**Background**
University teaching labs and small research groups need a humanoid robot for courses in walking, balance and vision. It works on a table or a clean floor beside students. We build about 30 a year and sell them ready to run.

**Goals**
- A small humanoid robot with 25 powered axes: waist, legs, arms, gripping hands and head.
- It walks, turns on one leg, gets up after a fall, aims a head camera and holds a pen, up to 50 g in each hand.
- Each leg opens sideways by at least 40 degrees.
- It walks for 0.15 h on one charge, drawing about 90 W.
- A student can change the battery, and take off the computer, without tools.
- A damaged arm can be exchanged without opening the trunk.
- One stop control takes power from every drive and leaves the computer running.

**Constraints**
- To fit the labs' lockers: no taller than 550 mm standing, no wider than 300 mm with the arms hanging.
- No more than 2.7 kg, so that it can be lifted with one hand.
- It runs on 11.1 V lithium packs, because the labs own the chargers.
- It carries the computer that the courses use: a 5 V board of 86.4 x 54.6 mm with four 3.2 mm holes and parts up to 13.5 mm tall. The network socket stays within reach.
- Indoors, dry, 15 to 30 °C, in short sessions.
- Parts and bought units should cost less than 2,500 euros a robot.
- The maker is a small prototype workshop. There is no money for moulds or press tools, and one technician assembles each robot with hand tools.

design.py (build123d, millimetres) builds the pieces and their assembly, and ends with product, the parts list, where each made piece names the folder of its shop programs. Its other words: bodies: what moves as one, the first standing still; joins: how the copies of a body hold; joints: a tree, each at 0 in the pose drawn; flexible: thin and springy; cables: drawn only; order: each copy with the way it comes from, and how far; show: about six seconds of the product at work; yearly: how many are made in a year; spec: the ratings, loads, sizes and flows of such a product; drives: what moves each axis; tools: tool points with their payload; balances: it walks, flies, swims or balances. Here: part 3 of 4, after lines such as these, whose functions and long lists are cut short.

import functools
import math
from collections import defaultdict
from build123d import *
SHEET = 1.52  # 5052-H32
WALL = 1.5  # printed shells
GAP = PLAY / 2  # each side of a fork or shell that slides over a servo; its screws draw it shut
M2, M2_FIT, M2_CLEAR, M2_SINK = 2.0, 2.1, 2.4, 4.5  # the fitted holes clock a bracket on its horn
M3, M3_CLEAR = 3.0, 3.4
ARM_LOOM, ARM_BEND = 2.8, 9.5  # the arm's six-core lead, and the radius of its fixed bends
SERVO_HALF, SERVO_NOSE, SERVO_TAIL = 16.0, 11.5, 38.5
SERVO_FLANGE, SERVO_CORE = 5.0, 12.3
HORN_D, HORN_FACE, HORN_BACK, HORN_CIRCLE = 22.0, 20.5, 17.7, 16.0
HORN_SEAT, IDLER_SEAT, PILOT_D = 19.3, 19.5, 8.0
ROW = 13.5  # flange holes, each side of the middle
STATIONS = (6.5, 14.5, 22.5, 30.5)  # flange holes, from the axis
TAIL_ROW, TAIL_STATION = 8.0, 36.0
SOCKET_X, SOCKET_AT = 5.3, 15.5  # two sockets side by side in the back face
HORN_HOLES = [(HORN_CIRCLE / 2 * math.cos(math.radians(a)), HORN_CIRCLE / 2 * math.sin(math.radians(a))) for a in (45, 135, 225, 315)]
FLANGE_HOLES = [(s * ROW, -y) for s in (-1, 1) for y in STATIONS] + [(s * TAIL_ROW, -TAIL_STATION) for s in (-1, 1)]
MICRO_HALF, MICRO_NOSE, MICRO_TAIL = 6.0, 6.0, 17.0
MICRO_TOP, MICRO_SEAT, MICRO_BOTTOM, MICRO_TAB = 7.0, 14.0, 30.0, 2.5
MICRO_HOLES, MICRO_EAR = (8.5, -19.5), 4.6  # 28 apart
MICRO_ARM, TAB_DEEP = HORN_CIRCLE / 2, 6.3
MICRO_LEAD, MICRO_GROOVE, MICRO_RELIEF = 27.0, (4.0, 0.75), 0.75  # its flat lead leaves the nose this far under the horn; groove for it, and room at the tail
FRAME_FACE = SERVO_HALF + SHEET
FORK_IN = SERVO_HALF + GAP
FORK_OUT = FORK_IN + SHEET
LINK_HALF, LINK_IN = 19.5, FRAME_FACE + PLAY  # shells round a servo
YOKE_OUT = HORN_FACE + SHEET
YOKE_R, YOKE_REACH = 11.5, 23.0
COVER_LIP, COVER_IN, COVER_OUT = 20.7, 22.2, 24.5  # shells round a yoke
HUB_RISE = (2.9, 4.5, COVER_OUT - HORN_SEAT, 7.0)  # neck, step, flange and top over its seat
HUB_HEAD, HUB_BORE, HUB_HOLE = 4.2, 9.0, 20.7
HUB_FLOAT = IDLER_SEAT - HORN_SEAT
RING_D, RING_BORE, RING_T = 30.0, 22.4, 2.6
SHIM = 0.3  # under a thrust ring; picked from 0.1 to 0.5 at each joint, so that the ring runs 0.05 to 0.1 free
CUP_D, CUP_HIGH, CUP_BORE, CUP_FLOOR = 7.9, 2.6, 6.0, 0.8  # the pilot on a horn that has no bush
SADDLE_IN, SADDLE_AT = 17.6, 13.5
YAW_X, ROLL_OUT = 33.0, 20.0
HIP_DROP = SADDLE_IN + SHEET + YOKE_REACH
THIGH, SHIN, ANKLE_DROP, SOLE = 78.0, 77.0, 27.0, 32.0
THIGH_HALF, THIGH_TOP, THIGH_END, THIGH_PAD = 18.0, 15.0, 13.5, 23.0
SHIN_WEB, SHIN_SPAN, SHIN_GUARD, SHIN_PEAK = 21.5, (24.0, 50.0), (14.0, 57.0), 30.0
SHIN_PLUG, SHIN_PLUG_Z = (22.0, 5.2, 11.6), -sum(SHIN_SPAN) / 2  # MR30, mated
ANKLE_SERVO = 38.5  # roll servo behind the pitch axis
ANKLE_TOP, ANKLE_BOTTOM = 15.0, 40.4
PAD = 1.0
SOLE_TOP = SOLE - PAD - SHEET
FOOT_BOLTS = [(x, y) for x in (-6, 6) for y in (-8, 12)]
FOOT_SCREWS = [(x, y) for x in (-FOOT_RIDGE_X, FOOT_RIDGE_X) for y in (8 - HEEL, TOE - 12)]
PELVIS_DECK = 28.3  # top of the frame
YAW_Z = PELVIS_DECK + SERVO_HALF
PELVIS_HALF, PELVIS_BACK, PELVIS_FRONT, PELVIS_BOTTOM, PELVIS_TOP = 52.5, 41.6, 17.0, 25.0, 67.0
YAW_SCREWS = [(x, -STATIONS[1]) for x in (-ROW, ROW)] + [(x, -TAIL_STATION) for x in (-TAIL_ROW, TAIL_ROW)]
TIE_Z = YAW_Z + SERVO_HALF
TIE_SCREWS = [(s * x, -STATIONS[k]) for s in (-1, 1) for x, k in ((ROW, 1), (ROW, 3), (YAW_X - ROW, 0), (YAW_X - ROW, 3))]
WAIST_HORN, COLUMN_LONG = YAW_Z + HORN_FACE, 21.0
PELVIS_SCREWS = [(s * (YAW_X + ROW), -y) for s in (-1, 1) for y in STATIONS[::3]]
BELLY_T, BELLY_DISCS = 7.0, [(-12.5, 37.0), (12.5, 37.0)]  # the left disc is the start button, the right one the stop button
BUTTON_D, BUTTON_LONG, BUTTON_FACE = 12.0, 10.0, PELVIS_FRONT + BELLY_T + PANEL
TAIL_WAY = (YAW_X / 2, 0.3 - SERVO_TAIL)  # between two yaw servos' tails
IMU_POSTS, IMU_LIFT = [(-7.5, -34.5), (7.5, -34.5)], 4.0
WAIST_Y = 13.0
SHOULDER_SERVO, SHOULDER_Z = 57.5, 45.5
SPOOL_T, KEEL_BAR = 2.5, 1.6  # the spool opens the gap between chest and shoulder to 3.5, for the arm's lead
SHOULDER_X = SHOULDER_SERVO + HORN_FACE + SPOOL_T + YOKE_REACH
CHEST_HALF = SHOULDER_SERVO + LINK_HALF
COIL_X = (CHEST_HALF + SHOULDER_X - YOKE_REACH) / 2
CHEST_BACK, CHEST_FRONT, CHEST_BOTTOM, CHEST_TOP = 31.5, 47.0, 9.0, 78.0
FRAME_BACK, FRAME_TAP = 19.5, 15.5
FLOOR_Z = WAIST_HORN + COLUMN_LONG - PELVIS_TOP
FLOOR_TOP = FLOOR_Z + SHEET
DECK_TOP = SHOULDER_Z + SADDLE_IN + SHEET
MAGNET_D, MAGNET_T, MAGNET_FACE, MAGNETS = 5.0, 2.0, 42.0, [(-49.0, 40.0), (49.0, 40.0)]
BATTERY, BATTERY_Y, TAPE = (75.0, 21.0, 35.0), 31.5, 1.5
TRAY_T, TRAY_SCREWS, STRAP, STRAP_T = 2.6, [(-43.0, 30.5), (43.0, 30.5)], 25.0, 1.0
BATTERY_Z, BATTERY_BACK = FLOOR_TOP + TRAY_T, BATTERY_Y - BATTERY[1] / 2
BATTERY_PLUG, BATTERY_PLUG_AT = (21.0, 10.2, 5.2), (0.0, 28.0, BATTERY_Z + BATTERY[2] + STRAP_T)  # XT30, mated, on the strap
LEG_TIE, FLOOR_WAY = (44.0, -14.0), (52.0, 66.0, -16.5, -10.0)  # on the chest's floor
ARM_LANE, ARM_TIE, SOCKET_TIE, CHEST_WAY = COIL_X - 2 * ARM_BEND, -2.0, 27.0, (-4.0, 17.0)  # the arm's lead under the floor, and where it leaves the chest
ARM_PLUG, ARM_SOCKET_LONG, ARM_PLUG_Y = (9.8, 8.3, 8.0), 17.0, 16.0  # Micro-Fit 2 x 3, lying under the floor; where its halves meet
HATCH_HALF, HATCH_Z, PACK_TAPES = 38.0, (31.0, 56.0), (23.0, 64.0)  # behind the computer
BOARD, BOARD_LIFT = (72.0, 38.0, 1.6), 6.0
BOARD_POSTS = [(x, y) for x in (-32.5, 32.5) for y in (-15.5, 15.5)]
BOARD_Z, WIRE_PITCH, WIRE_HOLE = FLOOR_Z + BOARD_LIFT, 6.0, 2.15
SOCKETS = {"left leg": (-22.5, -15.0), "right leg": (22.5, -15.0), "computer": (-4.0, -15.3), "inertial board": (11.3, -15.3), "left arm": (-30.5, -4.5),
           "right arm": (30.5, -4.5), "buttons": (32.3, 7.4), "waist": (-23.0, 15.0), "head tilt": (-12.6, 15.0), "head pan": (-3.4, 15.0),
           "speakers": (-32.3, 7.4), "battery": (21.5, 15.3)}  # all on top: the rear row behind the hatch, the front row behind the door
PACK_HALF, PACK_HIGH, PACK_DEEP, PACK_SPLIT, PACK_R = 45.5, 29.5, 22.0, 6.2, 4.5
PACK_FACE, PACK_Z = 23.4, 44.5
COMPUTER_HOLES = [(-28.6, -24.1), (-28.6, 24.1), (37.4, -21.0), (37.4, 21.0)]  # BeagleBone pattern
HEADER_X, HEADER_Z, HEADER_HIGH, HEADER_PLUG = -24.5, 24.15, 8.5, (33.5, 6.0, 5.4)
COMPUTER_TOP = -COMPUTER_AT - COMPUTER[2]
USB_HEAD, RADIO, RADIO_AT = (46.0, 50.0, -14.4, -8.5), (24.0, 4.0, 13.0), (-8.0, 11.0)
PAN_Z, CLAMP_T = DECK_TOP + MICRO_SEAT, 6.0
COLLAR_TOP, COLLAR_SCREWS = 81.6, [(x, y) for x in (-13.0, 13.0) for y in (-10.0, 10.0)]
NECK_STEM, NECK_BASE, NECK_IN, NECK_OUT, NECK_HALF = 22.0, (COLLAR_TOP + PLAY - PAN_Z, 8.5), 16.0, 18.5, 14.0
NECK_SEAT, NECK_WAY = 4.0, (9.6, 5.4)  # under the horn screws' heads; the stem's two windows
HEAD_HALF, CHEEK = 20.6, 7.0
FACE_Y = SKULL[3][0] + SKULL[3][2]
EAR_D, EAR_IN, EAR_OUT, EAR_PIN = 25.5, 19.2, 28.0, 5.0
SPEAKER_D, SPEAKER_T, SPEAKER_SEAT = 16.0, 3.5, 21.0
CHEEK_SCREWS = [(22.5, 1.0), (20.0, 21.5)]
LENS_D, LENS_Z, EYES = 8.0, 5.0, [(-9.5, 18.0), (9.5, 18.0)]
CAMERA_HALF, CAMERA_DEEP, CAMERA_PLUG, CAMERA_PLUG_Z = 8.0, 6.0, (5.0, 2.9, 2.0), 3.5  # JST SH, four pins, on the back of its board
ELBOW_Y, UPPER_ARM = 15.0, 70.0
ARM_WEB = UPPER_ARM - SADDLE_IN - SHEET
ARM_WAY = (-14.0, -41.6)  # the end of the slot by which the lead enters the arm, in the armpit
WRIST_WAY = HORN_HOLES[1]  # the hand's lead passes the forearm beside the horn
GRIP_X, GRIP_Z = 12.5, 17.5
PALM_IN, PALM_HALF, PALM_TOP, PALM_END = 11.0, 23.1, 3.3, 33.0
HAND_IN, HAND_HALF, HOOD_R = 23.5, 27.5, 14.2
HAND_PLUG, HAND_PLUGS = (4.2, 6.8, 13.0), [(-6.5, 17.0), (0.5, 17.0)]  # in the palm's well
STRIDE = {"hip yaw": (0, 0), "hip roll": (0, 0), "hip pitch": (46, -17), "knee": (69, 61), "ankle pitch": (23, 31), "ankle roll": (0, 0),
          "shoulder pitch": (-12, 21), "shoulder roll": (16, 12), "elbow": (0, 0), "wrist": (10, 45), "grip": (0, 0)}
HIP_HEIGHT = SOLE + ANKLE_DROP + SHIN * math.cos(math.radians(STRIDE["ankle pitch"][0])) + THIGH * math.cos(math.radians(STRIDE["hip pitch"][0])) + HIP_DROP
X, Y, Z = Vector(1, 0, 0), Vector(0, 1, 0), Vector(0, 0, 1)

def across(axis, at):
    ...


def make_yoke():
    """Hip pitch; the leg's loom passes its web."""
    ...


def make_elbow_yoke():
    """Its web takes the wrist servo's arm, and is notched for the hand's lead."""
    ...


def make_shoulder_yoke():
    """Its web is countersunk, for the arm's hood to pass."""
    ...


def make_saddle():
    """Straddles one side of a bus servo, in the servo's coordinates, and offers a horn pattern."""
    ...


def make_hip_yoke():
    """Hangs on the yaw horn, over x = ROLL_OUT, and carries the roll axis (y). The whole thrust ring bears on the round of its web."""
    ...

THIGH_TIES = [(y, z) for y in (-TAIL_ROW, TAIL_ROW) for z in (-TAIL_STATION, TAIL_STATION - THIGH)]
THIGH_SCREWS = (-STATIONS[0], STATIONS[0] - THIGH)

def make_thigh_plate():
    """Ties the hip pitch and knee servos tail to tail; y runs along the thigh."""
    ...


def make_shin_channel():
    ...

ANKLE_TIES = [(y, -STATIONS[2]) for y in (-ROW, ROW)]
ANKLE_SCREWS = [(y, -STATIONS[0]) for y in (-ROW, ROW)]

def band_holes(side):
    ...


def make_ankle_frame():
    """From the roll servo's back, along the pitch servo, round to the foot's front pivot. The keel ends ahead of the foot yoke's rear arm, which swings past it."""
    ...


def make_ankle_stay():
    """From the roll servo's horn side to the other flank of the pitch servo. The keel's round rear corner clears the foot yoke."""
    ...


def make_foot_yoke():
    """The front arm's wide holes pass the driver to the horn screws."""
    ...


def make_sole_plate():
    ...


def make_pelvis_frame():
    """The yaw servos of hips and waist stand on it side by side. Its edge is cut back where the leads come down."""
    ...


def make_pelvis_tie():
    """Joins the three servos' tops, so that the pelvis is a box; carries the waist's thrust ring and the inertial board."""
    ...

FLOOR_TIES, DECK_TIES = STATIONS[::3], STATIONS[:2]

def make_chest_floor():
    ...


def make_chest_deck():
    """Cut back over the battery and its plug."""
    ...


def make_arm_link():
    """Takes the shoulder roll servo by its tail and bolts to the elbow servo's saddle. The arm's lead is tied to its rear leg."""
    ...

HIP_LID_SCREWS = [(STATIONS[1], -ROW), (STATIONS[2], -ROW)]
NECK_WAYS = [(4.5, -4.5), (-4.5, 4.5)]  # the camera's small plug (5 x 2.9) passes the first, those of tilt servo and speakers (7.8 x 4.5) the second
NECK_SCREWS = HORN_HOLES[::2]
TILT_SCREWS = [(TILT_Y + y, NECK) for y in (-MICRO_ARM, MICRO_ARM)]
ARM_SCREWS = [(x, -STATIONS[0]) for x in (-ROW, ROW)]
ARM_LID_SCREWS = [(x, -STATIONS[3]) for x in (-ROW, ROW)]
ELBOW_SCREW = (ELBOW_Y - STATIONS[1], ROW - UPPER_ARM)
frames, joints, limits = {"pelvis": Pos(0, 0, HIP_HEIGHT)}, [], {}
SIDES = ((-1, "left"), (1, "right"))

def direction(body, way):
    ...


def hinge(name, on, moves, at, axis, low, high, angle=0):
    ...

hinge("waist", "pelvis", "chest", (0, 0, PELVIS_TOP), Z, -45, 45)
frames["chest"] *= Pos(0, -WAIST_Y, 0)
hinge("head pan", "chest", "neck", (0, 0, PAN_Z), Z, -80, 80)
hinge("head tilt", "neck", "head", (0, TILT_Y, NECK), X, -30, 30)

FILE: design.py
for s, side in SIDES:
    legs = [("hip yaw", "hip yoke", (s * YAW_X, 0, 0), Z * -s, -45, 45), ("hip roll", "hip", (s * ROLL_OUT, 0, 0), Y * -s, -10, 45),
            ("hip pitch", "thigh", (-s * SADDLE_AT, 0, -HIP_DROP), X, -30, 100),
            ("knee", "shin", (0, 0, -THIGH), -X, 0, 130), ("ankle pitch", "ankle", (0, 0, -SHIN), X, -60, 60), ("ankle roll", "foot", (0, 0, -ANKLE_DROP), Y * -s, -25, 25)]
    arms = [("shoulder pitch", "shoulder", (s * SHOULDER_X, 0, SHOULDER_Z), X, -150, 150), ("shoulder roll", "arm", (0, 0, 0), Y * -s, 0, 120),
            ("elbow", "forearm", (0, ELBOW_Y, -UPPER_ARM), X, 0, 110),
            ("wrist", "hand", (0, 0, -YOKE_REACH), Z, -80, 80), ("grip", "fingers", (s * GRIP_X, 0, -GRIP_Z), Y * -s, -10, 50)]
    for on, limb in (("pelvis", legs), ("chest", arms)):
        for name, moves, at, axis, low, high in limb:
            hinge(f"{side} {name}", on, f"{side} {moves}", at, axis, low, high, STRIDE[name][s > 0])
            on = f"{side} {moves}"


# Where each copy goes, written in the order of assembly

placed, bodies, joins, drives, servos, plug_sides = defaultdict(list), {body: [] for body in frames}, [], [], {}, {}
GRADES = {"Standard": {"rated": 0.3, "peak": 1.5, "speed": 354}, "Fast": {"rated": 0.36, "peak": 1.8, "speed": 580},
          "Micro": {"rated": 0.05, "peak": 0.16, "speed": 500}}  # peak: stall at 12 V; rated: a fifth of it, as the bus servos' maker advises, and a third for the micro servos
HERE = Location()


def pointing(origin, axis, tail):
    """Puts a piece's z along axis and its -y along tail."""
    return Location(Plane(origin, x_dir=axis.cross(tail), z_dir=axis))


def lay(piece, body, place=HERE):
    placed[piece].append(frames[body] * place)
    bodies[body].append(f"{piece}-{len(placed[piece])}")
    return bodies[body][-1]


def put(steps, names, body, way, travel):
    steps.append({"put": names, "from": direction(body, way), "travel": travel})


def fit(steps, piece, body, place=HERE, way=Z, travel=40):
    put(steps, [name := lay(piece, body, place)], body, way, travel)
    return name


def join_up(steps, group, own, body, way, travel):
    """Brings in what was built aside."""
    steps.append({"group": group, "steps": own})
    put(steps, ["@" + group], body, way, travel)


def fasten(steps, piece, body, axis, face, points, side=1, base=HERE, travel=12):
    """Like fasteners on one face, their heads toward that side of the axis."""
    way = {"x": X, "y": Y, "z": Z}[axis] * side
    names = [lay(piece, body, base * Location(Plane(across(axis, face).from_local_coords(p), z_dir=way))) for p in points]
    put(steps, names, body, (base * Pos(*way)).position - base.position, travel)
    return names


def glue_all(names, to):
    joins.extend([name, to, "glue"] for name in names)


def press_all(names, into):
    joins.extend([name, into, "press"] for name in names)


def servo(steps, joint, grade, body, driven, centre, axis, tail, way=Z, travel=60, socket_side=1, horn_tail=None):
    """A servo whose case is on body and whose horn is on driven; a bus servo takes one plug of its limb's loom."""
    place = pointing(centre, axis, tail)
    horn_place = pointing((frames[driven].inverse() * frames[body] * Pos(*centre)).position, axis, horn_tail or tail)
    unit = [lay(f"{grade} servo", body, place), lay(f"{grade} servo horn", driven, horn_place)]
    hinge_at = next(j for j in joints if j["name"] == joint)
    drives.append({"joint": joint, "by": unit if hinge_at["on"] == body else unit[::-1], **GRADES[grade], "brake": False})
    servos[joint] = (body, place, driven, horn_place, axis)
    if grade == "Micro":
        put(steps, unit, body, way, travel)
        return
    own, plug_sides[joint] = [{"put": unit}], socket_side
    plug = fit(own, "Bus plug", body, place * Pos(socket_side * SOCKET_X, -SOCKET_AT, -SERVO_HALF), -axis, 12)
    joins.append([plug, unit[0], "press"])  # held by its friction latch
    join_up(steps, joint + " servo", own, body, way, travel)


def pilot(steps, joint):
    _, _, driven, place, _ = servos[joint]
    fasten(steps, "Horn pilot", driven, "z", HORN_SEAT, [(0, 0)], base=place, travel=5)
    fasten(steps, "Pilot screw", driven, "z", HORN_SEAT + CUP_FLOOR, [(0, 0)], base=place)


def thrust_ring(steps, joint, seat=FRAME_FACE, shim="Shim"):
    body, place, *_ = servos[joint]
    fasten(steps, shim, body, "z", seat, [(0, 0)], base=place, travel=8)
    fasten(steps, "Thrust ring", body, "z", FRAME_FACE + SHIM, [(0, 0)], base=place, travel=8)
    pilot(steps, joint)


def tie_on(steps, piece, body, place, *held):
    steps.append({"put": [name := lay(piece, body, place)], "in_place": "tied"})
    joins.extend([name, other, "tie"] for other in held)
    return name


def horn_screws(steps, joint, piece="Horn screw", spacer=0.0):
    _, _, driven, place, _ = servos[joint]
    fasten(steps, piece, driven, "z", YOKE_OUT + spacer, HORN_HOLES, base=place, travel=6 + spacer)


def tab_screws(steps, joint, piece="Tab screw"):
    body, place, *_ = servos[joint]
    fasten(steps, piece, body, "z", MICRO_TAB - MICRO_SEAT, [(0, y) for y in MICRO_HOLES], base=place, travel=16)

def bush(steps, body, seat):
    way = (seat * Pos(*Z)).position - seat.position
    name = fit(steps, "Joint bush", body, seat, way, 10)
    fit(steps, "Bush screw", body, seat * Pos(0, 0, HUB_HEAD), way, 14)
    joins.append([fit(steps, "Joint cap", body, seat * Pos(0, 0, HUB_RISE[3]), way, 6), name, "press"])


def close_joint(steps, joint):
    """The idler's bush centres the yoke; then the horn screws, and the bush that covers them."""
    body, place, driven, horn_place, _ = servos[joint]
    bush(steps, body, place * Rot(180, 0, 0) * Pos(0, 0, IDLER_SEAT))
    horn_screws(steps, joint)
    bush(steps, driven, horn_place * Pos(0, 0, HORN_SEAT))


def bolt(steps, body, base, under):
    """Two webs back to back, bolted through the horn pattern; the heads are under the lower one. A split grommet lines the way once the loom's plugs are through."""
    fasten(steps, "Pan screw", body, "z", under, HORN_HOLES, -1, base, 8)
    fasten(steps, "Lock nut", body, "z", under + 2 * SHEET, HORN_HOLES, 1, base, 5)
    fit(steps, "Web grommet", body, base * Pos(0, 0, under), -Z, 8)


def build_foot(steps, side):
    foot = f"{side} foot"
    plate = fit(steps, "Sole plate", foot, Pos(0, 0, PAD - SOLE))
    fit(steps, "Foot yoke", foot)
    fasten(steps, "Flange screw", foot, "z", PAD - SOLE, FOOT_BOLTS, -1)
    fasten(steps, "Lock nut", foot, "z", SHEET - SOLE_TOP, FOOT_BOLTS, travel=5)
    fit(steps, "Foot shell", foot, travel=50)
    fasten(steps, "Plastic screw", foot, "z", PAD - SOLE, FOOT_SCREWS, -1)
    joins.append([fit(steps, "Grip pad", foot, Pos(0, 0, -SOLE), -Z, 10), plate, "glue"])  # contact adhesive; it is peeled off to reach the screws


def build_ankle(steps, s, side):
    ankle, foot, own = f"{side} ankle", [], []
    servo(steps, f"{side} ankle roll", "Fast", ankle, f"{side} foot", (0, -ANKLE_SERVO, -ANKLE_DROP), Y, Z)
    pilot(steps, f"{side} ankle roll")
    fit(steps, "Ankle stay", ankle, way=Y)
    fasten(steps, "Pan screw", ankle, "y", FRAME_FACE - ANKLE_SERVO, band_holes(-1))
    build_foot(foot, side)
    steps += [{"group": f"{side} foot", "steps": foot}, {"put": [f"@{side} foot"], "path": [[2 * v for v in direction(ankle, Y)], [40 * v for v in direction(ankle, -Z)]]}]
    horn_screws(steps, f"{side} ankle roll")
    servo(steps, f"{side} ankle pitch", "Fast", ankle, f"{side} shin", (0, 0, 0), X * s, -Z, socket_side=-s)
    fasten(steps, "Flange screw", ankle, "x", FRAME_FACE, ANKLE_TIES)
    frame = fit(own, "Ankle frame", ankle)
    press_all(fasten(own, "Clinch nut", ankle, "y", IDLER_SEAT - SHEET, [(0, -ANKLE_DROP)], -1, travel=5), frame)
    join_up(steps, f"{side} ankle frame", own, ankle, -X, 40)
    fasten(steps, "Flange screw", ankle, "x", -FRAME_FACE, ANKLE_TIES, -1)
    fasten(steps, "Pan screw", ankle, "y", -FRAME_FACE - ANKLE_SERVO, band_holes(1), -1)
    fit(steps, "Ankle back", ankle, way=-Y, travel=70)
    fit(steps, "Ankle front", ankle, way=Y)
    for k in (-1, 1):
        fasten(steps, "Shell screw", ankle, "x", k * LINK_HALF, ANKLE_SCREWS, k)
    bush(steps, ankle, pointing((0, -ANKLE_SERVO - IDLER_SEAT, -ANKLE_DROP), -Y, Z))
    bush(steps, ankle, pointing((0, IDLER_SEAT, -ANKLE_DROP), Y, Z))


def build_thigh(steps, s, side):
    thigh = f"{side} thigh"
    fit(steps, "Thigh plate", thigh, pointing((-SERVO_HALF, 0, 0), -X, -Z))
    servo(steps, f"{side} hip pitch", "Fast", thigh, f"{side} hip", (0, 0, 0), X * s, -Z, socket_side=-s)
    servo(steps, f"{side} knee", "Fast", thigh, f"{side} shin", (0, 0, -THIGH), X * s, Z, -Z, socket_side=s)
    fasten(steps, "Flange screw", thigh, "x", -FRAME_FACE, THIGH_TIES, -1)
    fit(steps, "Thigh plate", thigh, pointing((SERVO_HALF, 0, 0), X, -Z), X, 10)
    fasten(steps, "Flange screw", thigh, "x", FRAME_FACE, THIGH_TIES)
    fit(steps, "Thigh back", thigh, way=-Y, travel=25)
    fit(steps, "Thigh front", thigh, way=Y, travel=25)
    for k in (-1, 1):
        fasten(steps, "Shell screw", thigh, "x", k * LINK_HALF, [(y, z) for y in (-ROW, ROW) for z in THIGH_SCREWS], k)


def saddle_screws(steps, body, place):
    for k in (-1, 1):
        fasten(steps, "Flange screw", body, "z", k * FORK_OUT, [(ROW, -y) for y in STATIONS[::3]], k, place)


def build_hip(steps, s, side):
    hip, saddle = f"{side} hip", pointing((0, 0, 0), Y * -s, X * -s)
    fit(steps, "Saddle", hip, saddle)
    fit(steps, "Yoke", hip, pointing((-s * SADDLE_AT, 0, -HIP_DROP), X, Z), -Z, 10)
    bolt(steps, hip, Pos(-s * SADDLE_AT, 0, 0), -SADDLE_IN - 2 * SHEET)
    servo(steps, f"{side} hip roll", "Fast", hip, f"{side} hip yoke", (0, 0, 0), Y, X * -s, travel=20, socket_side=s)
    saddle_screws(steps, hip, saddle)


def build_leg(steps, s, side):
    hip, shin, shin_steps, thigh_steps, hip_steps = f"{side} hip", f"{side} shin", [], [], []
    build_ankle(steps, s, side)
    web = fit(shin_steps, "Shin channel", shin)
    plug = fit(shin_steps, "Shin plug", shin, Pos(0, SHIN_WEB - SHEET - SHIN_PLUG[1] / 2, SHIN_PLUG_Z - SHIN_PLUG[2] / 2), -Y)
    tie_on(shin_steps, "Plug tie", shin, Pos(0, SHIN_WEB, SHIN_PLUG_Z) * Rot(-90, 0, 0), web, plug)
    fit(shin_steps, "Shin shell", shin, way=Y, travel=50)
    join_up(steps, shin, shin_steps, shin, Z, 60)
    close_joint(steps, f"{side} ankle pitch")
    build_thigh(thigh_steps, s, side)
    join_up(steps, f"{side} thigh", thigh_steps, f"{side} thigh", Z, 50)
    close_joint(steps, f"{side} knee")
    build_hip(hip_steps, s, side)
    join_up(steps, hip, hip_steps, hip, Z, 40)
    fit(steps, f"{side.title()} hip cover", hip, way=-Y, travel=70)
    fit(steps, f"{side.title()} hip lid", hip, way=Y, travel=10)
    fasten(steps, "Long shell screw", hip, "y", COVER_OUT - HUB_FLOAT, [(-s * x, z) for x, z in HIP_LID_SCREWS], travel=14)
    close_joint(steps, f"{side} hip pitch")


def build_hand(steps, s, side):
    hand, fingers = f"{side} hand", f"{side} fingers"
    palm, pivot = fit(steps, f"{side.title()} palm", hand), pointing((s * GRIP_X, COVER_OUT - IDLER_SEAT - HAND_HALF, -GRIP_Z), -Y, Z)
    joins.append([fit(steps, "Insert", hand, pivot, -Y, 10), palm, "press"])  # melted in
    servo(steps, f"{side} wrist", "Micro", hand, f"{side} forearm", (0, 0, 0), Z, -Y, travel=35, horn_tail=Vector(1, -1, 0).normalized())
    tab_screws(steps, f"{side} wrist")
    servo(steps, f"{side} grip", "Micro", hand, fingers, (s * GRIP_X, HAND_IN, -GRIP_Z), Y, -Z, Y, 35)
    tab_screws(steps, f"{side} grip")
    for x, y in HAND_PLUGS:
        joins.append([fit(steps, "Hand plug", hand, Pos(s * x, y, WALL - PALM_END), travel=35), palm, "glue"])  # the servo's half is set in hot melt
    fit(steps, f"{side.title()} fingers", fingers, way=X * s)
    fasten(steps, "Flange screw", fingers, "y", HAND_HALF, [(x, 0) for x in (-MICRO_ARM, MICRO_ARM)])
    bush(steps, hand, pivot)


def build_upper_arm(steps, s, side):
    arm, elbow = f"{side} arm", (0, ELBOW_Y, -UPPER_ARM)
    saddle = pointing(elbow, -X, -Y)
    fit(steps, "Saddle", arm, saddle)
    link = fit(steps, "Arm link", arm, travel=10)
    bolt(steps, arm, Pos(0, ELBOW_Y - SADDLE_AT, 0), -ARM_WEB - SHEET)
    servo(steps, f"{side} elbow", "Standard", arm, f"{side} forearm", elbow, X * s, -Y, -Z, 20, socket_side=s)
    saddle_screws(steps, arm, saddle)
    tie_on(steps, "Lead tie", arm, Pos(0, (ARM_LOOM + KEEL_BAR) / 2 - FORK_OUT, ARM_WAY[1] + ARM_LOOM / 2), link)
    servo(steps, f"{side} shoulder roll", "Standard", arm, f"{side} shoulder", (0, 0, 0), Y, -Z, travel=20, socket_side=-s)
    for k in (-1, 1):
        fasten(steps, "Flange screw", arm, "y", k * FORK_OUT, [(x, -TAIL_STATION) for x in (-TAIL_ROW, TAIL_ROW)], k)
    fit(steps, f"{side.title()} upper arm back", arm, way=-Y, travel=50)
    fit(steps, "Upper arm front", arm, way=Y, travel=20)
    fasten(steps, "Shell screw", arm, "y", -LINK_HALF, ARM_SCREWS, -1)
    fasten(steps, "Shell screw", arm, "y", LINK_HALF, ARM_SCREWS + ARM_LID_SCREWS)
    for k in (-1, 1):
        fasten(steps, "Shell screw", arm, "x", k * LINK_HALF, [ELBOW_SCREW], k)


def build_arm(steps, s, side):
    forearm, own, upper = f"{side} forearm", [], []
    build_hand(steps, s, side)
    fit(own, "Elbow yoke", forearm, pointing((0, 0, 0), X, -Z))
    fit(own, "Forearm shell", forearm, way=-Z)
    join_up(steps, forearm, own, forearm, Z, 10)
    fasten(steps, "Horn screw", forearm, "z", SHEET - YOKE_REACH, HORN_HOLES[::2], travel=6)
    build_upper_arm(upper, s, side)
    join_up(steps, f"{side} upper arm", upper, f"{side} arm", Z, 40)
    close_joint(steps, f"{side} elbow")


def build_pelvis(steps):
    fit(steps, "Pelvis frame", "pelvis")
    for s, joint, driven in ((0, "waist", "chest"), *((s, f"{side} hip yaw", f"{side} hip yoke") for s, side in SIDES)):
        servo(steps, joint, "Standard", "pelvis", driven, (s * YAW_X, 0, YAW_Z), -Z if s else Z, -Y, socket_side=s or -1)
        fasten(steps, "Pan screw", "pelvis", "z", PELVIS_DECK - SHEET, [(s * YAW_X + x, y) for x, y in YAW_SCREWS], -1)
    own = []
    tie = fit(own, "Pelvis tie", "pelvis")
    press_all(fasten(own, "Short standoff", "pelvis", "z", TIE_Z, IMU_POSTS), tie)
    join_up(steps, "pelvis tie", own, "pelvis", Z, 10)
    fasten(steps, "Pan screw", "pelvis", "z", TIE_Z + SHEET, TIE_SCREWS)
    fit(steps, "Inertial board", "pelvis", Pos(0, IMU_POSTS[0][1], TIE_Z + IMU_LIFT), travel=10)
    fasten(steps, "Board screw", "pelvis", "z", TIE_Z + IMU_LIFT + BOARD[2], IMU_POSTS)
    for s, side in SIDES:
        thrust_ring(steps, f"{side} hip yaw")
        fit(steps, "Hip yoke", f"{side} hip yoke", Pos(s * ROLL_OUT, 0, 0) * Rot(0, 0, 90 + 90 * s), -Z, 10)
        horn_screws(steps, f"{side} hip yaw")
    thrust_ring(steps, "waist")


def close_pelvis(steps):
    """The legs' looms are laid up the yaw servos' flanks first."""
    own = []
    fit(own, "Pelvis shell", "pelvis")
    for piece, at in zip(("Start button", "Stop button"), BELLY_DISCS):
        fasten(own, piece, "pelvis", "y", BUTTON_FACE, [at])
    fasten(own, "Button nut", "pelvis", "y", PELVIS_FRONT + BELLY_T - WALL, BELLY_DISCS, -1)
    join_up(steps, "pelvis shell", own, "pelvis", Z, 60)
    fasten(steps, "Long shell screw", "pelvis", "z", PELVIS_TOP, PELVIS_SCREWS, travel=14)


def bridge(steps, piece, row):
    """Floor or deck, with the clinch nuts for the chest's back. The sheet flows into a groove under a nut's knurl; here they are plain and pressed."""
    name = fit(steps, piece, "chest")
    for s, _ in SIDES:
        press_all(fasten(steps, "Small clinch nut", "chest", "x", s * (SHOULDER_SERVO + FORK_IN), [(-FRAME_TAP, SHOULDER_Z + row)], -s, travel=5), name)
    return name


def build_chest(steps):
    """The looms of legs and waist come up through the floor's windows, are tied down and plugged in while the chest is open.
    So is each side's shoulder loom: it feeds the pitch servo and ends in the arm's socket, under the floor."""
    own, deck, waist = [], [], Pos(0, WAIST_Y, FLOOR_Z - COLUMN_LONG)
    fit(steps, "Waist column", "chest", waist, travel=15)
    floor = bridge(own, "Chest floor", -ROW)
    press_all(fasten(own, "Standoff", "chest", "z", FLOOR_Z, BOARD_POSTS), floor)
    join_up(steps, "floor", own, "chest", Z, 10)
    for s, _ in SIDES:
        tie_on(steps, "Cable tie", "chest", Pos(s * LEG_TIE[0], LEG_TIE[1], FLOOR_Z) * Rot(180, 0, 0), floor)
        housing = fit(steps, "Arm socket", "chest", Pos(s * ARM_LANE, ARM_PLUG_Y, FLOOR_Z), Y, 30)
        tie_on(steps, "Socket tie", "chest", Pos(s * ARM_LANE, SOCKET_TIE, FLOOR_TOP) * Rot(0, 0, 90 * s), floor, housing)
    fasten(steps, "Waist screw", "chest", "z", COLUMN_LONG + SHEET, HORN_HOLES, base=waist, travel=32)
    fit(steps, "Battery tray", "chest", travel=10)
    fasten(steps, "Shell screw", "chest", "z", BATTERY_Z, TRAY_SCREWS)
    fasten(steps, "Lock nut", "chest", "z", FLOOR_Z, TRAY_SCREWS, -1, travel=5)
    fit(steps, "Hub board", "chest", Pos(0, 0, BOARD_Z), travel=20)
    fasten(steps, "Board screw", "chest", "z", BOARD_Z + BOARD[2], BOARD_POSTS)
    for s, side in SIDES:
        servo(steps, f"{side} shoulder pitch", "Standard", "chest", f"{side} shoulder", (s * SHOULDER_SERVO, 0, SHOULDER_Z), X * s, Y, travel=20, socket_side=s)
        fasten(steps, "Flange screw", "chest", "x", s * (SHOULDER_SERVO + FORK_OUT), [(y, SHOULDER_Z - ROW) for y in FLOOR_TIES], s)
    bridge(deck, "Chest deck", ROW)
    servo(deck, "head pan", "Micro", "chest", "neck", (0, 0, PAN_Z), Z, -X, travel=20, horn_tail=Vector(1, -1, 0).normalized())
    fit(deck, "Servo clamp", "chest", pointing((0, 0, DECK_TOP - SHEET - CLAMP_T), Z, -X), Y, 15)
    tab_screws(deck, "head pan", "Long tab screw")
    join_up(steps, "deck", deck, "chest", Z, 30)
    for s, _ in SIDES:
        fasten(steps, "Flange screw", "chest", "x", s * (SHOULDER_SERVO + FORK_OUT), [(y, SHOULDER_Z + ROW) for y in DECK_TIES], s)


def close_chest(steps):
    back, own = fit(steps, "Chest back", "chest", way=-Y), []
    front = fit(own, "Chest front", "chest")
    catches = fasten(own, "Magnet", "chest", "y", MAGNET_FACE - MAGNET_T, MAGNETS)
    glue_all(catches, front)
    join_up(steps, "chest front", own, "chest", Y, 55)
    for s, side in SIDES:
        rows = [SHOULDER_Z - ROW, SHOULDER_Z + ROW]
        fasten(steps, "Flange screw", "chest", "x", s * CHEST_HALF, [(-FRAME_TAP, z) for z in rows], s)
        fasten(steps, "Shell screw", "chest", "x", s * CHEST_HALF, [(STATIONS[2], z) for z in rows], s)
        thrust_ring(steps, f"{side} shoulder pitch", FORK_OUT, "Thin shim")
        fit(steps, "Shoulder spool", f"{side} shoulder", pointing((-s * (YOKE_REACH + SPOOL_T), 0, 0), X * s, -Z), X * s, 10)
        fit(steps, "Shoulder yoke", f"{side} shoulder", pointing((0, 0, 0), Y, X * -s), X * s, 10)
        horn_screws(steps, f"{side} shoulder pitch", "Flange screw", SPOOL_T)
        fit(steps, f"{side.title()} shoulder cover", f"{side} shoulder", travel=45)
    fit(steps, "Neck collar", "chest", travel=10)
    fasten(steps, "Long plastic screw", "chest", "z", COLLAR_TOP, COLLAR_SCREWS, travel=14)
    return back, catches


def add_head(steps):
    own = []
    fit(steps, "Neck yoke", "neck", travel=10)
    fasten(steps, "Pan screw", "neck", "z", NECK_SEAT, NECK_SCREWS)
    crown = fit(own, "Head crown", "head")
    lens = pointing((0, FACE_Y - WALL, LENS_Z), Y, -Z)
    camera = lay("Camera", "head", lens)
    own.append({"put": [camera], "path": [[0, -10.5, 0], [0, 0, -25]]})
    glue_all([camera], crown)
    servo(own, "head tilt", "Micro", "head", "neck", (NECK_IN, 0, 0), X, Z, X, 40)
    tab_screws(own, "head tilt")
    join_up(steps, "head", own, "head", Z, 40)
    fasten(steps, "Short flange screw", "neck", "x", NECK_OUT, TILT_SCREWS)
    press_all([fit(steps, "Camera plug", "head", lens, X, 20)], camera)  # its lead has come up through the neck; the right cheek gives it again
    for s, side in SIDES:
        own, out = [], pointing((0, 0, 0), X * s, -Z)
        cheek, ear = fit(own, f"{side.title()} cheek", "head"), fit(own, "Ear housing", "head", out, X * s, 15)
        glue_all([cheek, fit(own, "Speaker", "head", out * Pos(0, 0, SPEAKER_SEAT), X * s, 10), fit(own, "Ear disc", "head", out * Pos(0, 0, EAR_OUT), X * s, 5)], ear)
        join_up(steps, f"{side} cheek", own, "head", X * s, 12)
        fasten(steps, "Plastic screw", "head", "x", s * (HEAD_HALF + 2.4), CHEEK_SCREWS, s)


def plug_arm(steps, s, side):
    """From outside: the lead is tied to the spool's keel, led once round the spool, pressed up into its slot, plugged in from below and tied under the floor."""
    copy, way = 1 + (s > 0), [[-7 * v for v in direction("chest", Y)], [-25 * v for v in direction("chest", Z)]]
    keel = Plane((-s * YOKE_REACH, 0, (KEEL_BAR - RING_D - ARM_LOOM) / 2), x_dir=Y * s, z_dir=X * -s)
    tie_on(steps, "Lead tie", f"{side} shoulder", Location(keel), f"Shoulder spool-{copy}")
    steps.append({"put": [plug := lay("Arm plug", "chest", Pos(s * ARM_LANE, ARM_PLUG_Y, FLOOR_Z))], "path": way})
    joins.append([plug, f"Arm socket-{copy}", "snap"])
    tie_on(steps, "Cable tie", "chest", Pos(s * ARM_LANE, ARM_TIE, FLOOR_TOP) * Rot(0, 0, 90 * s), "Chest floor-1")


def add_supply(steps, back, catches):
    """Battery, breastplate and computer: all three come off without tools. Each of the computer's tapes is a hook and a loop half, stuck on and drawn as one."""
    door_steps, pack_steps, pack = [], [], Pos(0, -PACK_FACE, PACK_Z)
    battery = fit(steps, "Battery", "chest", Pos(0, BATTERY_Y, BATTERY_Z), Y, 30)
    strap = tie_on(steps, "Battery tape", "chest", HERE, battery, "Battery tray-1")
    joins.append([fit(steps, "Battery plug", "chest", Pos(*BATTERY_PLUG_AT), Y, 30), strap, "rests"])
    door = fit(door_steps, "Battery door", "chest")
    keepers = fasten(door_steps, "Magnet", "chest", "y", MAGNET_FACE + MAGNET_T, MAGNETS, -1)
    glue_all(keepers, door)
    joins.extend([a, b, "magnet"] for a, b in zip(catches, keepers))
    join_up(steps, "battery door", door_steps, "chest", Y, 20)
    tray = fit(pack_steps, "Computer tray", "chest", pack)
    computer = fit(pack_steps, "Computer", "chest", pack, -Y, 20)
    press_all([fit(pack_steps, "Header plug", "chest", pack, -Y, 10)], computer)
    lid_steps = []
    lid = fit(lid_steps, "Computer lid", "chest", pack)
    glue_all([fit(lid_steps, "Radio", "chest", pack * Pos(RADIO_AT[0], WALL - PACK_DEEP + GAP + RADIO[1] / 2, RADIO_AT[1] - RADIO[2] / 2), Y, 20)], lid)
    join_up(pack_steps, "computer lid", lid_steps, "chest", -Y, 20)
    fasten(pack_steps, "Long plastic screw", "chest", "y", 0, COMPUTER_HOLES, 1, pack, 14)
    press_all([fit(pack_steps, "USB plug", "chest", pack, X, 15)], computer)
    for z in PACK_TAPES:
        glue_all([back, tray], fit(steps, "Computer tape", "chest", pointing((0, -PACK_FACE, z), Y, -Z), -Y, 15))
    join_up(steps, "computer", pack_steps, "chest", -Y, 20)


order = []
build_pelvis(order)
for s, side in SIDES:
    leg_steps = []
    build_leg(leg_steps, s, side)
    join_up(order, f"{side} leg", leg_steps, f"{side} hip", -Z, 45)
    close_joint(order, f"{side} hip roll")
close_pelvis(order)
build_chest(order)
chest_fittings = close_chest(order)
add_head(order)
for s, side in SIDES:
    arm_steps = []
    build_arm(arm_steps, s, side)
    join_up(order, f"{side} arm", arm_steps, f"{side} shoulder", X * s, 50)
    close_joint(order, f"{side} shoulder roll")
    plug_arm(order, s, side)
add_supply(order, *chest_fittings)


# Wiring. Flat leads are drawn at their thickness; ways are given for the right side and mirrored for the left.
# Each limb's loom is made up on the bench and laid in as the limb is built; an arm's ends in its own plug.
# The plugs on the hub board and the battery's balance lead are not drawn

TRUNK, DROP, THIN, BATTERY_WIRE, CAMERA_LEAD = 1.5, 1.1, 0.8, 2.2, 1.4
POLES = ((-1, "#b8211c plastic"), (1, "black plastic"))
GROOVE = 14.2  # a lead lies between a servo's flanges, this far from its middle
PLUG_TURN = 3 * DROP
PLUG_ARC = SERVO_HALF + PLUG_TURN  # a drop has turned this far out, inside the yoke's free arm
cables = []


def run(body, s, *stations, place=HERE):
    """Stations (x, y, z) or (x, y, z, heading) on a body, mirrored if s is -1."""
    def spot(x, y, z):
        return (frames[body] * place * Pos(s * x, y, z)).position

    return [(body, spot(x, y, z), [spot(*way) - spot(0, 0, 0) for way in heading]) for x, y, z, *heading in stations]


def backward(stations):
    return [(body, at, [-way for way in heading]) for body, at, heading in stations[::-1]]


def u_turn(start, end, way):
    """Stations round a half circle that sets out along way."""
    middle, reach = (Vector(start) + Vector(end)) / 2, (Vector(start) - Vector(end)) / 2
    angles = [math.radians(a) for a in range(0, 181, 45)]
    return [(*(middle + reach * math.cos(a) + way * reach.length * math.sin(a)), way * math.cos(a) - reach.normalized() * math.sin(a)) for a in angles]


def lead(d, *runs, finish="black plastic"):
    """Without a heading a lead points along its way."""
    stations, through = sum(runs, []), []
    spots = [at for _, at, _ in stations]
    for k, (body, at, heading) in enumerate(stations):
        legs = heading or [(b - a).normalized() for a, b in zip(spots[max(k - 1, 0):k + 1], spots[max(k, 1):k + 2])]
        through.append([body, [round(v, 3) for v in at], [round(v, 4) for v in sum(legs, Vector()).normalized()]])
    cables.append({"d": d, "finish": finish, "through": through})


def hub(name, high=7.5, shift=(0, 0)):
    """Up out of a socket on the hub board, as high as its plug."""
    x, y = (a + b for a, b in zip(SOCKETS[name], shift))
    return run("chest", 1, *((x, y, BOARD_Z + BOARD[2] + z, Z) for z in (0, high)))


def to_plug(joint, *stations):
    """Into the back of a bus servo's plug, by stations in the servo's coordinates with x toward the plug."""
    body, place, *_ = servos[joint]
    return run(body, plug_sides[joint], *stations, (SOCKET_X, -SOCKET_AT, -SERVO_HALF, Z), place=place)


PAST_IDLER = [(9.9, 1.5, -17.4), (8.5, -5.5, 0.3 - PLUG_ARC), (5.9, PLUG_TURN - SOCKET_AT, -PLUG_ARC, -Y - X * 0.3)]
FROM_GROOVE = [(GROOVE, 0, -2, Y - Z * 0.3), (14.4, 7.5, -7), (14.5, 10, -13.9, -Z), (12.2, 7.6, -17.2, -X - Y * 1.3), *PAST_IDLER]


def down_the_waist(s, lane):
    """Through the tie on the chest's floor, down its window and into a loop inside the chest's rim, which lets the waist turn."""
    (x, y), z, low = LEG_TIE, FLOOR_TOP + 1 + lane, CHEST_BOTTOM + 2 - lane * 0.8
    return run("chest", s, (38 + lane, y - 1, 28, -Z), (x - 1 + lane, y, z, X), (x + 8, y, z, X), (58 + lane, y + 0.5, 16.5, -Z),
               (55.5, -19.5, low, -Y - X * 0.6), (46, -25.5, low, -X), (40, -17, low, Y), (33, -8, low, -X))


def wire_leg(s, side):
    hip, thigh, shin, ankle = (f"{side} {body}" for body in ("hip", "thigh", "shin", "ankle"))
    raised = STRIDE["hip pitch"][s > 0] > 0  # a raised thigh draws its loop round to the front
    slack = ([(7, 11.9, 13.3, X), (11, 11.9, 13.3, X), (16.5, 7.2, 16, Z * 0.4 - Y), (11, 2, 17, -X), (4.5, 1.5, 16.6)] if raised else
             [(7, -4.8, 16.2, X), (11, -4.8, 16.2, X), (16.8, 1, 16.5, Y), (11, 6.8, 16.5, -X), (5, 5, 16.6)])
    yaw, roll = run("pelvis", s, (39, -15, 63.4)), run(hip, s, (-26, 1.5, 14))
    pitch, knee = run(thigh, s, (0, -GROOVE, -8)), run(thigh, s, (0, -GROOVE, 8 - THIGH))
    plug_y, plug_end = SHIN_WEB - SHEET - SHIN_PLUG[1] / 2, SHIN_PLUG[0] / 2
    lead(TRUNK, hub(f"{side} leg", 19), run("chest", s, (30, -17, 52.5, X), (38, -16, 44, -Z)), down_the_waist(s, 0),
         run("pelvis", s, (21, -22.5, 76), (14.5, -23, 68.5, -Z), (19.5, -23, 63.6, X), (31, -20.5, 63.4)), yaw,
         run("pelvis", s, (40.6, -5, 63.4, Y), (45.4, 0, 63.2, X), (50.1, 0, 58, -Z), (50.1, 0, PELVIS_BOTTOM + 1, -Z)),
         run(hip, s, (-3, -1.5, 19), (-2.5, -6, 15), (-6, -10, 13.5), (-11, -9, 13.5), (-13, -4.5, 13.5), (-12, 1, 13.5), (-13.5, 5.8, 13.5),
             (-18, 7.3, 14), (-22.3, 5, 14)), roll,
         run(hip, s, (-32, 0, 14, -X), (-36.7, 0, 9.3, -Z), (-36.7, 0, -9.3, -Z), (-32, 0, -14, X),
             (-SADDLE_AT - 4.5, 0, -14, X), (-SADDLE_AT, 0, -18.5, -Z)),
         run(thigh, s, *slack, (0.8, -0.7, 15.1), (0, -5.5, 12.1), (0, -11.5, 9), (0, -GROOVE, 0, -Z)), pitch, knee,
         run(thigh, s, (0, -GROOVE, -THIGH - 3, -Z), (0, -11.5, 1 - THIGH - THIGH_END)),
         run(shin, s, (-5, 11, -18.5), (-9.5, 11.5, -25.5, -Z), (-3, 9, -32, X), (11.5, 6, -32, X), (17.5, 11.5, -35, Y - Z * 0.5), (plug_end, plug_y, SHIN_PLUG_Z, -X)))
    lead(DROP, yaw, to_plug(f"{side} hip yaw", (SOCKET_X - PLUG_TURN, -SOCKET_AT, -PLUG_ARC, X)))
    lead(DROP, roll, to_plug(f"{side} hip roll", (14.6, -20, -3), (17, -17, -12), (17, -16.5, -15.8, -Z),
                             (13.5, -16, -PLUG_ARC, -X), (SOCKET_X + PLUG_TURN, -SOCKET_AT, -PLUG_ARC, -X)))
    lead(DROP, pitch, to_plug(f"{side} hip pitch", *FROM_GROOVE))
    lead(DROP, knee, to_plug(f"{side} knee", *FROM_GROOVE))
    for k, joint, way in ((-1, "pitch", [(8.5, 12.5, -6), (9.5, 12.6, -13.9, -Z), (9.6, 9.3, -17.2, -Y), *PAST_IDLER]),
                          (1, "roll", [(2, -39.6, 16, -Z), (3, -39.6, -15.8, -Z), (3, -36, -PLUG_ARC, Y), (SOCKET_X, -SOCKET_AT - PLUG_TURN, -PLUG_ARC, Y)])):
        lead(DROP, run(shin, s, (-plug_end, plug_y, SHIN_PLUG_Z - 2 * k, -X), (k / 2 - 19, plug_y - 1, -46.5, -Z), (-11, 16 + k, -55.5, X),
                       (1.5 + 2 * k, 12 + k, -55), (2.5 + 2 * k, 4, -56)),
             run(ankle, s, (k, 4, ANKLE_TOP + 0.5), (k, -3, 12.4, -Y)), to_plug(f"{side} ankle {joint}", *way))


def wire_arm(s, side):
    arm, forearm, hand = (f"{side} {body}" for body in ("arm", "forearm", "hand"))
    shoulder, (out_y, out_z), in_z = f"{side} shoulder", CHEST_WAY, ARM_WAY[1]
    pin_z, socket_end, groove_z = FLOOR_Z - ARM_PLUG[1] / 2, ARM_PLUG_Y + ARM_SOCKET_LONG, SHOULDER_Z - 13.8
    keel_x, keel_r = ARM_LOOM / 2 - YOKE_REACH, (RING_D + ARM_LOOM) / 2
    unwound = 0.12 * (21 - STRIDE["shoulder pitch"][s > 0])  # the coil opens as the arm swings back

    def coil(body, centre_z, *turns):
        """Stations (x, degrees from below toward the front, radius) round the pitch axis."""
        return run(body, s, *((x, r * math.sin(math.radians(a)), centre_z - r * math.cos(math.radians(a))) for x, a, r in turns))

    # The shoulder loom, which stays in the chest
    lead(ARM_LOOM, hub(f"{side} arm", 17.5),
         run("chest", s, (35, -9.5, 54), (46, -15.5, 54.5), (56.5, -17.5, 43), (ARM_LANE, -4, groove_z, Y),
             *u_turn((ARM_LANE, socket_end, groove_z), (ARM_LANE, socket_end, pin_z), Y)), finish="white plastic")
    lead(DROP, hub(f"{side} arm", 17.5, (0, 3)), to_plug(f"{side} shoulder pitch", (5.3, -5, -23), (SOCKET_X, PLUG_TURN - SOCKET_AT, -PLUG_ARC, -Y)))
    # The arm's own loom
    fork = run(arm, s, (3, ARM_LOOM / 2 - FORK_IN, in_z, X))
    lead(ARM_LOOM, run("chest", s, (ARM_LANE, ARM_PLUG_Y - ARM_PLUG[2], pin_z, -Y), *u_turn((ARM_LANE, out_y, out_z), (COIL_X, out_y, out_z), -Y)),
         coil("chest", SHOULDER_Z, *((COIL_X, a, r + unwound * math.sin(math.radians(a))) for a, r in ((20, 33.5), (48, 40.5), (76, 41), (105, 34), (138, 25), (178, 19)))),
         coil(shoulder, 0, *((COIL_X - SHOULDER_X, a, r) for a, r in ((230, 17.5), (272, 17.5), (315, 17)))),
         run(shoulder, s, (keel_x, 0, -keel_r, Y), (keel_x + 1, 20, -17.5)),
         run(arm, s, (-23.5, 35, -27, -Z), (-24, 24, -43.5), (-23, 4, -43.5), (-17.2, -7.5, in_z), (-4, ARM_LOOM / 2 - FORK_IN, in_z, X)), fork, finish="white plastic")
    lead(DROP, fork, run(arm, s, (12, -7, in_z, Y + X * 0.3), (GROOVE, 1, -33, Z)), to_plug(f"{side} shoulder roll", *FROM_GROOVE))

    def past_the_web(k):
        y = ELBOW_Y - SADDLE_AT
        return fork + run(arm, s, (8.5 + k / 2, -8, in_z - 1, Y), (3.5 + k, -0.5, -43.5), (k, y, -ARM_WEB - 1, -Z),
                          (k, y + 4, GROOVE - UPPER_ARM - 0.3, Y), (k, ELBOW_Y + 2, 13.4 - UPPER_ARM, Y))

    lead(DROP, past_the_web(-1), to_plug(f"{side} elbow", (-9.5, 8.6, -3), (-6, 12, -8), (-2.5, 12.4, -13), (3, 12, -16.3), (7.8, 8.6, -17.2), *PAST_IDLER))
    x, y = WRIST_WAY
    for k, (plug_x, plug_y) in zip((-0.5, 0.5), HAND_PLUGS):
        lead(THIN, past_the_web(1 + k), run(arm, s, (1 + k, ELBOW_Y + 12.2, -UPPER_ARM - 2, -Z), (1 + k, ELBOW_Y + 6, -UPPER_ARM - 13),
                                            (1 + k, ELBOW_Y + 5, -UPPER_ARM - 16, -Z)),
             run(forearm, 1, (7, 6 + k, -19, X), (14, 6 + k, -19, X), (18 + k, 2, -19.3, -Y), (14, -2 - k, -19.6, -X), (2, -1 - k, -19.6, -X), (x + k, y - 3, -20, Y - X * 0.3),
                 (x + k, y + 0.5, -YOKE_REACH - 0.5, -Z)),
             run(hand, s, (-1 + 2 * k, 12, -6), (plug_x, plug_y + 2, -12, -Z), (plug_x, plug_y + 2, WALL - PALM_END + HAND_PLUG[2], -Z)))
    (grip_x, plug_y), (wrist_x, _) = HAND_PLUGS
    lead(THIN, run(hand, s, (wrist_x, plug_y - HAND_PLUG[1] / 2, -28, -Y), (0, MICRO_NOSE, -MICRO_LEAD, -Y)))
    lead(THIN, run(hand, s, (grip_x, plug_y - 2, WALL - PALM_END + HAND_PLUG[2], Z), (-2, 14, -10), (3.5, 9.8, -8.2), (7.6, 3, -8.7, -Y), (9.6, -2.4, -8.9),
                   (GRIP_X, HAND_IN - MICRO_LEAD, MICRO_NOSE - GRIP_Z, -Z)))

def wire_head():
    def up_the_neck(way, lane, out=1.15):
        x, y = (out * v + lane for v in NECK_WAYS[way])
        return run("neck", 1, (x, y, -1, Z), (x, y, NECK_BASE[1] - 1, Z))

    lead(DROP, hub("head pan"), run("chest", 1, (4, 14, 45), (16, 7, 51, -Y), (10, 0, 52, -X), (MICRO_NOSE, 0, 52, -X)))
    lead(DROP, hub("head tilt"), run("chest", 1, (-20, 14, 44), (-22, 12, 52), (-15, 12, 56), (-8, 12.5, DECK_TOP - 1, Z)),
         up_the_neck(1, -1), run("head", 1, (-9.5, 0, -MICRO_NOSE, Z)))
    for s, side in SIDES:
        for k, finish in POLES:
            ear = [(-6.5, 11 + k / 2, -8.5 + s / 2), (s * 9, 11 + k / 2, 3), (s * 12, 9.5 + k / 2, 14), (s * 16, 4.5 + k / 2, 20.5), (s * 19.7, k / 2, 15, -Z),
                   (s * 19.7, k / 2, 11, -Z), (s * 20.6, k / 2, 6.5)]
            lead(THIN, hub("speakers", shift=(0, 1.5 * s + 0.75 * k)),
                 run("chest", 1, (-24 + k, 10 + s, 45), (-10 + s + k / 2, 10 + s, 53 + k / 2), (-4 + s + k / 2, 12.5, DECK_TOP - 1, Z)),
                 up_the_neck(1, 0.8 + s * 0.3, 1.15 + k * 0.1), run("head", 1, *ear), finish=finish)
    usb_x, usb_y = sum(USB_HEAD[:2]) / 2, USB_HEAD[3] - PACK_FACE
    lead(CAMERA_LEAD, run("chest", 1, (usb_x, usb_y, PACK_Z, Y), (usb_x, -24, PACK_Z, Y), (42, -18.5, PACK_Z + 1.5, -X), (33, -18.5, 56),
                          (18, -14, 55, -X), (7, -12.5, 62, Z), (6.5, -11, 69)),
         up_the_neck(0, 0), run("head", 1, (8, -10, -4), (12, -9, 12), (12, 1, 20), (14.5, 9, 15.5), (16, 14.5, 10.5, Y - Z * 0.5),
                                (CAMERA_HALF + CAMERA_PLUG[2], FACE_Y - WALL - CAMERA_DEEP - CAMERA_PLUG[1] / 2, LENS_Z + CAMERA_PLUG_Z, -X)))


def wire_trunk():
    lead(DROP, hub("waist", 9.5), run("chest", 1, (-27, 11, 41), (-36, 2, 36), (-38.5, -8, 34)), down_the_waist(-1, 1.3),
         run("pelvis", -1, (21, -30, 75), (*TAIL_WAY, 65, -Z), (*TAIL_WAY, 28.5, -Z)),
         to_plug("waist", (16, -34.5, -PLUG_ARC, Y - X * 0.3), (6.3, -SOCKET_AT - PLUG_TURN, -PLUG_ARC, Y - X * 0.3)))
    lead(THIN, hub("inertial board", 6.5), run("chest", 1, (16, -19.3, 37, X), (34, -19, 36, X)), down_the_waist(1, 1.2),
         run("pelvis", 1, (20, -22, 76.5), (5, IMU_POSTS[0][1] + 11, 74, -X), (0, IMU_POSTS[0][1] + 11, TIE_Z + IMU_LIFT + 3.5, -Z)))
    back = BUTTON_FACE - BUTTON_LONG
    for k, across_belly in ((-1, [(14, 13, 50), (0, 13.3, 47, -X)]), (1, [])):
        x, z = BELLY_DISCS[k > 0]
        lead(THIN, hub("buttons", shift=(0, 1.25 * k)), run("chest", 1, (36, 3 + k, 37), (38.5, -8, 33 + k / 2)), down_the_waist(1, 1.6),
             run("pelvis", 1, (22, -25 + k, 75), (18.5 + k / 2, -25, 68, Y * 0.6 - Z), (19.5 + k / 2, -17, 64.4, Y), (20.5 + k / 2, 4, 64.3, Y), (17.5 + k / 2, 11, 59, -Z),
                 *across_belly, (x + k, back - 3, z + 5.5, -Z), (x + k, back, z + 2.5, Y)))
    pack, plug_y, plug_z = Pos(0, -PACK_FACE, PACK_Z), COMPUTER_TOP - HEADER_HIGH - HEADER_PLUG[2] / 2, HEADER_PLUG[1] / 2 - HEADER_Z
    for k in (-1, 1):
        corner = [(k * 4, plug_y, plug_z, Z), (20 + 2 * k, -16.5, 3), (38, -15, 14 + k), (42.2, -11, 21.5), (41.6 + k / 2, -6.4, 25.4 - k / 2, Y),
                  (38, -3 + k / 3, 25.6, -X), (22, -3, 16 + k), (6 + 4 * k, -2.6, 5), (4 * k, 1, 2, Y)]
        lead(THIN, hub("computer", shift=(4 * k, 0)), run("chest", 1, (4 * k - 4, -10, 42), (4 * k - 2, -14, 49, -Y)), backward(run("chest", 1, *corner, place=pack)))
    lead(THIN, run("chest", 1, (-14, plug_y, plug_z, Z), (RADIO_AT[0], plug_y - 1, RADIO_AT[1] - RADIO[2] / 2, Z), place=pack))
    (x, y, z), half, top = BATTERY_PLUG_AT, BATTERY_PLUG[0] / 2, BATTERY_Z + BATTERY[2]
    high = z + BATTERY_PLUG[2] / 2
    for k, finish in POLES:
        lead(BATTERY_WIRE, run("chest", 1, (3 - BATTERY[0] / 2, y + 2.5 * k, top, X + Z), (-22, y + 2.5 * k, high, X), (x - half, y + 2.5 * k, high, X)), finish=finish)
        lead(BATTERY_WIRE, run("chest", 1, (x + half, y + 2.5 * k, high, X), (29.5, y + 2.5 * k, high - 1, X), (37.6 + k, 18.4 + k, high - 1.5, -Y),
                               (28.7 + 2.8 * k, 10, high - 7, -X - Z * (0.7 + 0.3 * k))),
             backward(hub("battery", 13, (k * WIRE_PITCH / 2, 0))), finish=finish)


# Rails
#   Battery, 11.1 V 1300 mAh 25C, charged outside the robot; its own board cuts off at 9 V or 60 C. Walking takes about 8.5 A: 9 minutes.
#   Its XT30 lies on top of it, just inside the door; two 16 AWG wires go on to the hub board's 15 A fuse and main MOSFET.
#   The start button turns that on and the computer holds it on, until it has shut down.
#   Servo rail, 11.1 V 15 A: behind a second MOSFET. The stop button breaks its latch and stays down until it is pressed again; the computer stays on.
#   When a pack goes in, a reset holds that latch open until start is pressed, even if the computer already runs on its own jack.
#   While stop is down, start cannot set the latch and only asks the computer to shut down. Releasing stop moves nothing: start must be pressed after it.
#   Every loom has its own fuse, no larger than what its plug and trunk bear:
#     leg, 12.5 A with all six servos stalled and 3.9 A standing on it: 12 A slow fuse, MR30 plugs (15 A), flat 18 AWG trunk;
#     arm, 4.5 A stalled: 5 A fuse, Micro-Fit plugs (5 A a pin), six-core silicone lead with two 22 AWG cores; waist, 1.5 A: 2 A fuse, 3 A plug.
#     Each servo has a 22 AWG drop, spliced to its limb's trunk or crimped with it in a plug, so that its 3 A plug carries its own 1.5 or 2.2 A and no other's.
#   Micro rail, 5 V 5 A (six at stall: 4 A): step-down converter on the servo rail, so the stop button cuts it too; a 1.5 A resettable fuse for each hand and for the head.
#   Logic rail, 5 V 3 A: step-down converter behind the main MOSFET, for computer, camera and amplifier; 3.3 V 0.6 A from it.
#   That converter skips pulses and cannot sink current, so the computer may also be fed through its own jack.
# Drives and sensors
#   19 bus servos, each with its own driver and potentiometer, on five looms from the hub's bus buffer:
#   waist | hip yaw, hip roll, hip pitch, knee and, behind the plug in the shin, ankle pitch and ankle roll (twice) |
#   shoulder pitch and, behind the arm's plug, shoulder roll and elbow (twice).
#   6 micro servos on the hub's pulse generator: head pan and tilt by a three-core lead each; wrist and grip by the arm's loom and a plug each in the palm.
#   Inertial board: four cores to the hub's I2C. Speakers: two cores each to its amplifier. Buttons: two cores each to the MOSFETs' gates.
#   Computer: two flat seven-core leads from its header to one plug on the hub, reached through the hatch. Radio: four cores from the same header.
#   Camera: a shielded lead from the computer's USB socket, whose small plug is fed up through the neck.
# Slack: each joint has its own loop, held at both ends; mm laid, and mm needed at the worst end of its range
#   Hip yaw and roll, an S on the roll servo, from the pelvis's channel to the splice: 55, 47. Knee, an S in the shin, from the servo's groove to the plug: 70, 58.
#   Ankle pitch, a C under that plug, to the slot in the ankle: 56 to 60, 45.
#   Shoulder pitch, one turn round the spool, from the tie under the floor to the tie on the keel: 205, 190; it winds on as the arm rises forward, and opens as it falls.
#   Shoulder roll, a C in the armpit, from the keel to the tie on the arm's link: 115, 105.
wire_trunk()
wire_head()
for s, side in SIDES:
    wire_leg(s, side)
    wire_arm(s, side)


# The feet stay behind the hips, so that knee and ankle share the load: on both feet neither holds more than its rated 0.36 N m.
# On one foot the knee holds 0.6 N m and the hip roll 1.2, of 1.67 at stall, so a foot is lifted only in passing.

SWAY, SPREAD, TRAIL, PACE = 10, 15, 28, 28


def leg(side, ahead, lift=0.0, out=0.0):
    """The angles that put a level foot so far ahead of its place of rest and above the floor, with the leg rolled out by so many degrees."""
    ahead -= TRAIL
    down = (HIP_HEIGHT - SOLE - lift - SADDLE_AT * math.sin(math.radians(out))) / math.cos(math.radians(out)) - HIP_DROP - ANKLE_DROP
    span = math.hypot(ahead, down)
    knee = 180 - math.degrees(math.acos((THIGH ** 2 + SHIN ** 2 - span ** 2) / (2 * THIGH * SHIN)))
    hip = math.degrees(math.atan2(ahead, down) + math.asin(SHIN * math.sin(math.radians(knee)) / span))
    return {f"{side} hip roll": out, f"{side} hip pitch": hip, f"{side} knee": knee, f"{side} ankle pitch": knee - hip, f"{side} ankle roll": -out}


def step(seconds, *poses):
    return {"move": {name: round(angle - limits[name][2], 1) for pose in poses for name, angle in pose.items()}, "seconds": seconds}


def swing(left, out=(SPREAD, SPREAD)):
    """On one leg, the arm on that side is held out: it draws the weight over the foot."""
    return {"left shoulder pitch": left, "right shoulder pitch": -left, "left shoulder roll": out[0], "right shoulder roll": out[1],
            "left elbow": 25, "right elbow": 25, "waist": -left / 3}


show = [step(0.4, leg("left", 0, 1, -SWAY), leg("right", 0, 14, 7), swing(0, (65, SPREAD))), step(0.5, leg("left", -PACE, 1), leg("right", PACE, 1), swing(28)),
        step(0.4, leg("left", 0, 14, 7), leg("right", 0, 1, -SWAY), swing(0, (SPREAD, 65))), step(0.5, leg("left", PACE, 1), leg("right", -PACE, 1), swing(-28)),
        step(0.5, leg("left", 0, 1, -SWAY), leg("right", 40, 14, 15), swing(0, (85, SPREAD)), {"right hip yaw": 35, "head pan": -50}),
        step(0.9, leg("left", 0, 1), leg("right", 0, 1), {"right hip yaw": 0, "head pan": 35, "head tilt": -20, "waist": -30},
             {"right shoulder pitch": 60, "right shoulder roll": 85, "right elbow": 90, "right grip": 40},
             {"left shoulder pitch": 55, "left shoulder roll": 35, "left elbow": 40, "left grip": 45}),
        step(0.6, {"right elbow": 30, "right wrist": -50, "left grip": -5, "left wrist": 70}),
        step(0.8, {"right elbow": 90, "right wrist": 45, "left elbow": 95, "head pan": 0, "head tilt": 15, "waist": 30}),
        step(1.2, {name: angle for name, (_, _, angle) in limits.items()})]

SCREWS = {"Horn screw": ("ISO7045", 2, 4), "Pan screw": ("ISO7045", 2, 6), "Waist screw": ("ISO10642", 2, 25),
          "Board screw": ("ISO7380", 2.5, 5), "Bush screw": ("ISO7380", 3, 10), "Pilot screw": ("ISO7380", 3, 8),
          "Short flange screw": ("ISO10642", 2, 5), "Flange screw": ("ISO10642", 2, 6),
          "Shell screw": ("ISO10642", 2, 8), "Long shell screw": ("ISO10642", 2, 12),
          "Tab screw": ("TAPPING", 1.7, 8), "Long tab screw": ("TAPPING", 1.7, 10), "Plastic screw": ("WOOD", 2, 8), "Long plastic screw": ("WOOD", 2, 12)}


def copies(piece, shape):
    return [place * shape for place in placed[piece]]


def made(material, finish, *names):
    return {name: {"folder": name.lower().replace(" ", "_"), "material": material, "finish": finish} for name in names}


def tapped(d, points, start, end):
    return [{"male": False, "d": d, "pitch": {M2: 0.4, M3: 0.5, BUTTON_D: 0.75}[d], "from": [u, v, start], "to": [u, v, end]} for u, v in points]


def bus_unit(grade, name):
    """Case and horn of one bought servo. The steel nuts in its flanges and horn are drawn as tapped holes."""
    flanges = [hole for s in (-1, 1) for hole in tapped(M2, FLANGE_HOLES, s * SERVO_HALF, s * (SERVO_HALF - SERVO_FLANGE))]
    return {f"{grade} servo": {"bought": name, "finish": "black plastic", "grams": 52, "threads": flanges + tapped(M3, [(0, 0)], -IDLER_SEAT, 8 - IDLER_SEAT)},
            f"{grade} servo horn": {"bought": name, "finish": "black plastic", "grams": 2.6,
                                    "threads": tapped(M2, HORN_HOLES, HORN_FACE, HORN_BACK) + tapped(M3, [(0, 0)], HORN_SEAT, HORN_SEAT - 8)}}


if __name__ == "__main__":
    assembly = Compound(children=[
        *copies("Pelvis frame", make_pelvis_frame()),  # Pelvis frame
        *copies("Pelvis tie", make_pelvis_tie()),  # Pelvis tie
        *copies("Chest floor", make_chest_floor()),  # Chest floor
        *copies("Chest deck", make_chest_deck()),  # Chest deck
        *copies("Yoke", make_yoke()),  # Yoke
        *copies("Elbow yoke", make_elbow_yoke()),  # Elbow yoke
        *copies("Shoulder yoke", make_shoulder_yoke()),  # Shoulder yoke
        *copies("Hip yoke", make_hip_yoke()),  # Hip yoke
        *copies("Saddle", make_saddle()),  # Saddle
        *copies("Thigh plate", make_thigh_plate()),  # Thigh plate
        *copies("Shin channel", make_shin_channel()),  # Shin channel
        *copies("Ankle frame", make_ankle_frame()),  # Ankle frame
        *copies("Ankle stay", make_ankle_stay()),  # Ankle stay
        *copies("Foot yoke", make_foot_yoke()),  # Foot yoke
        *copies("Sole plate", make_sole_plate()),  # Sole plate
        *copies("Arm link", make_arm_link()),  # Arm link
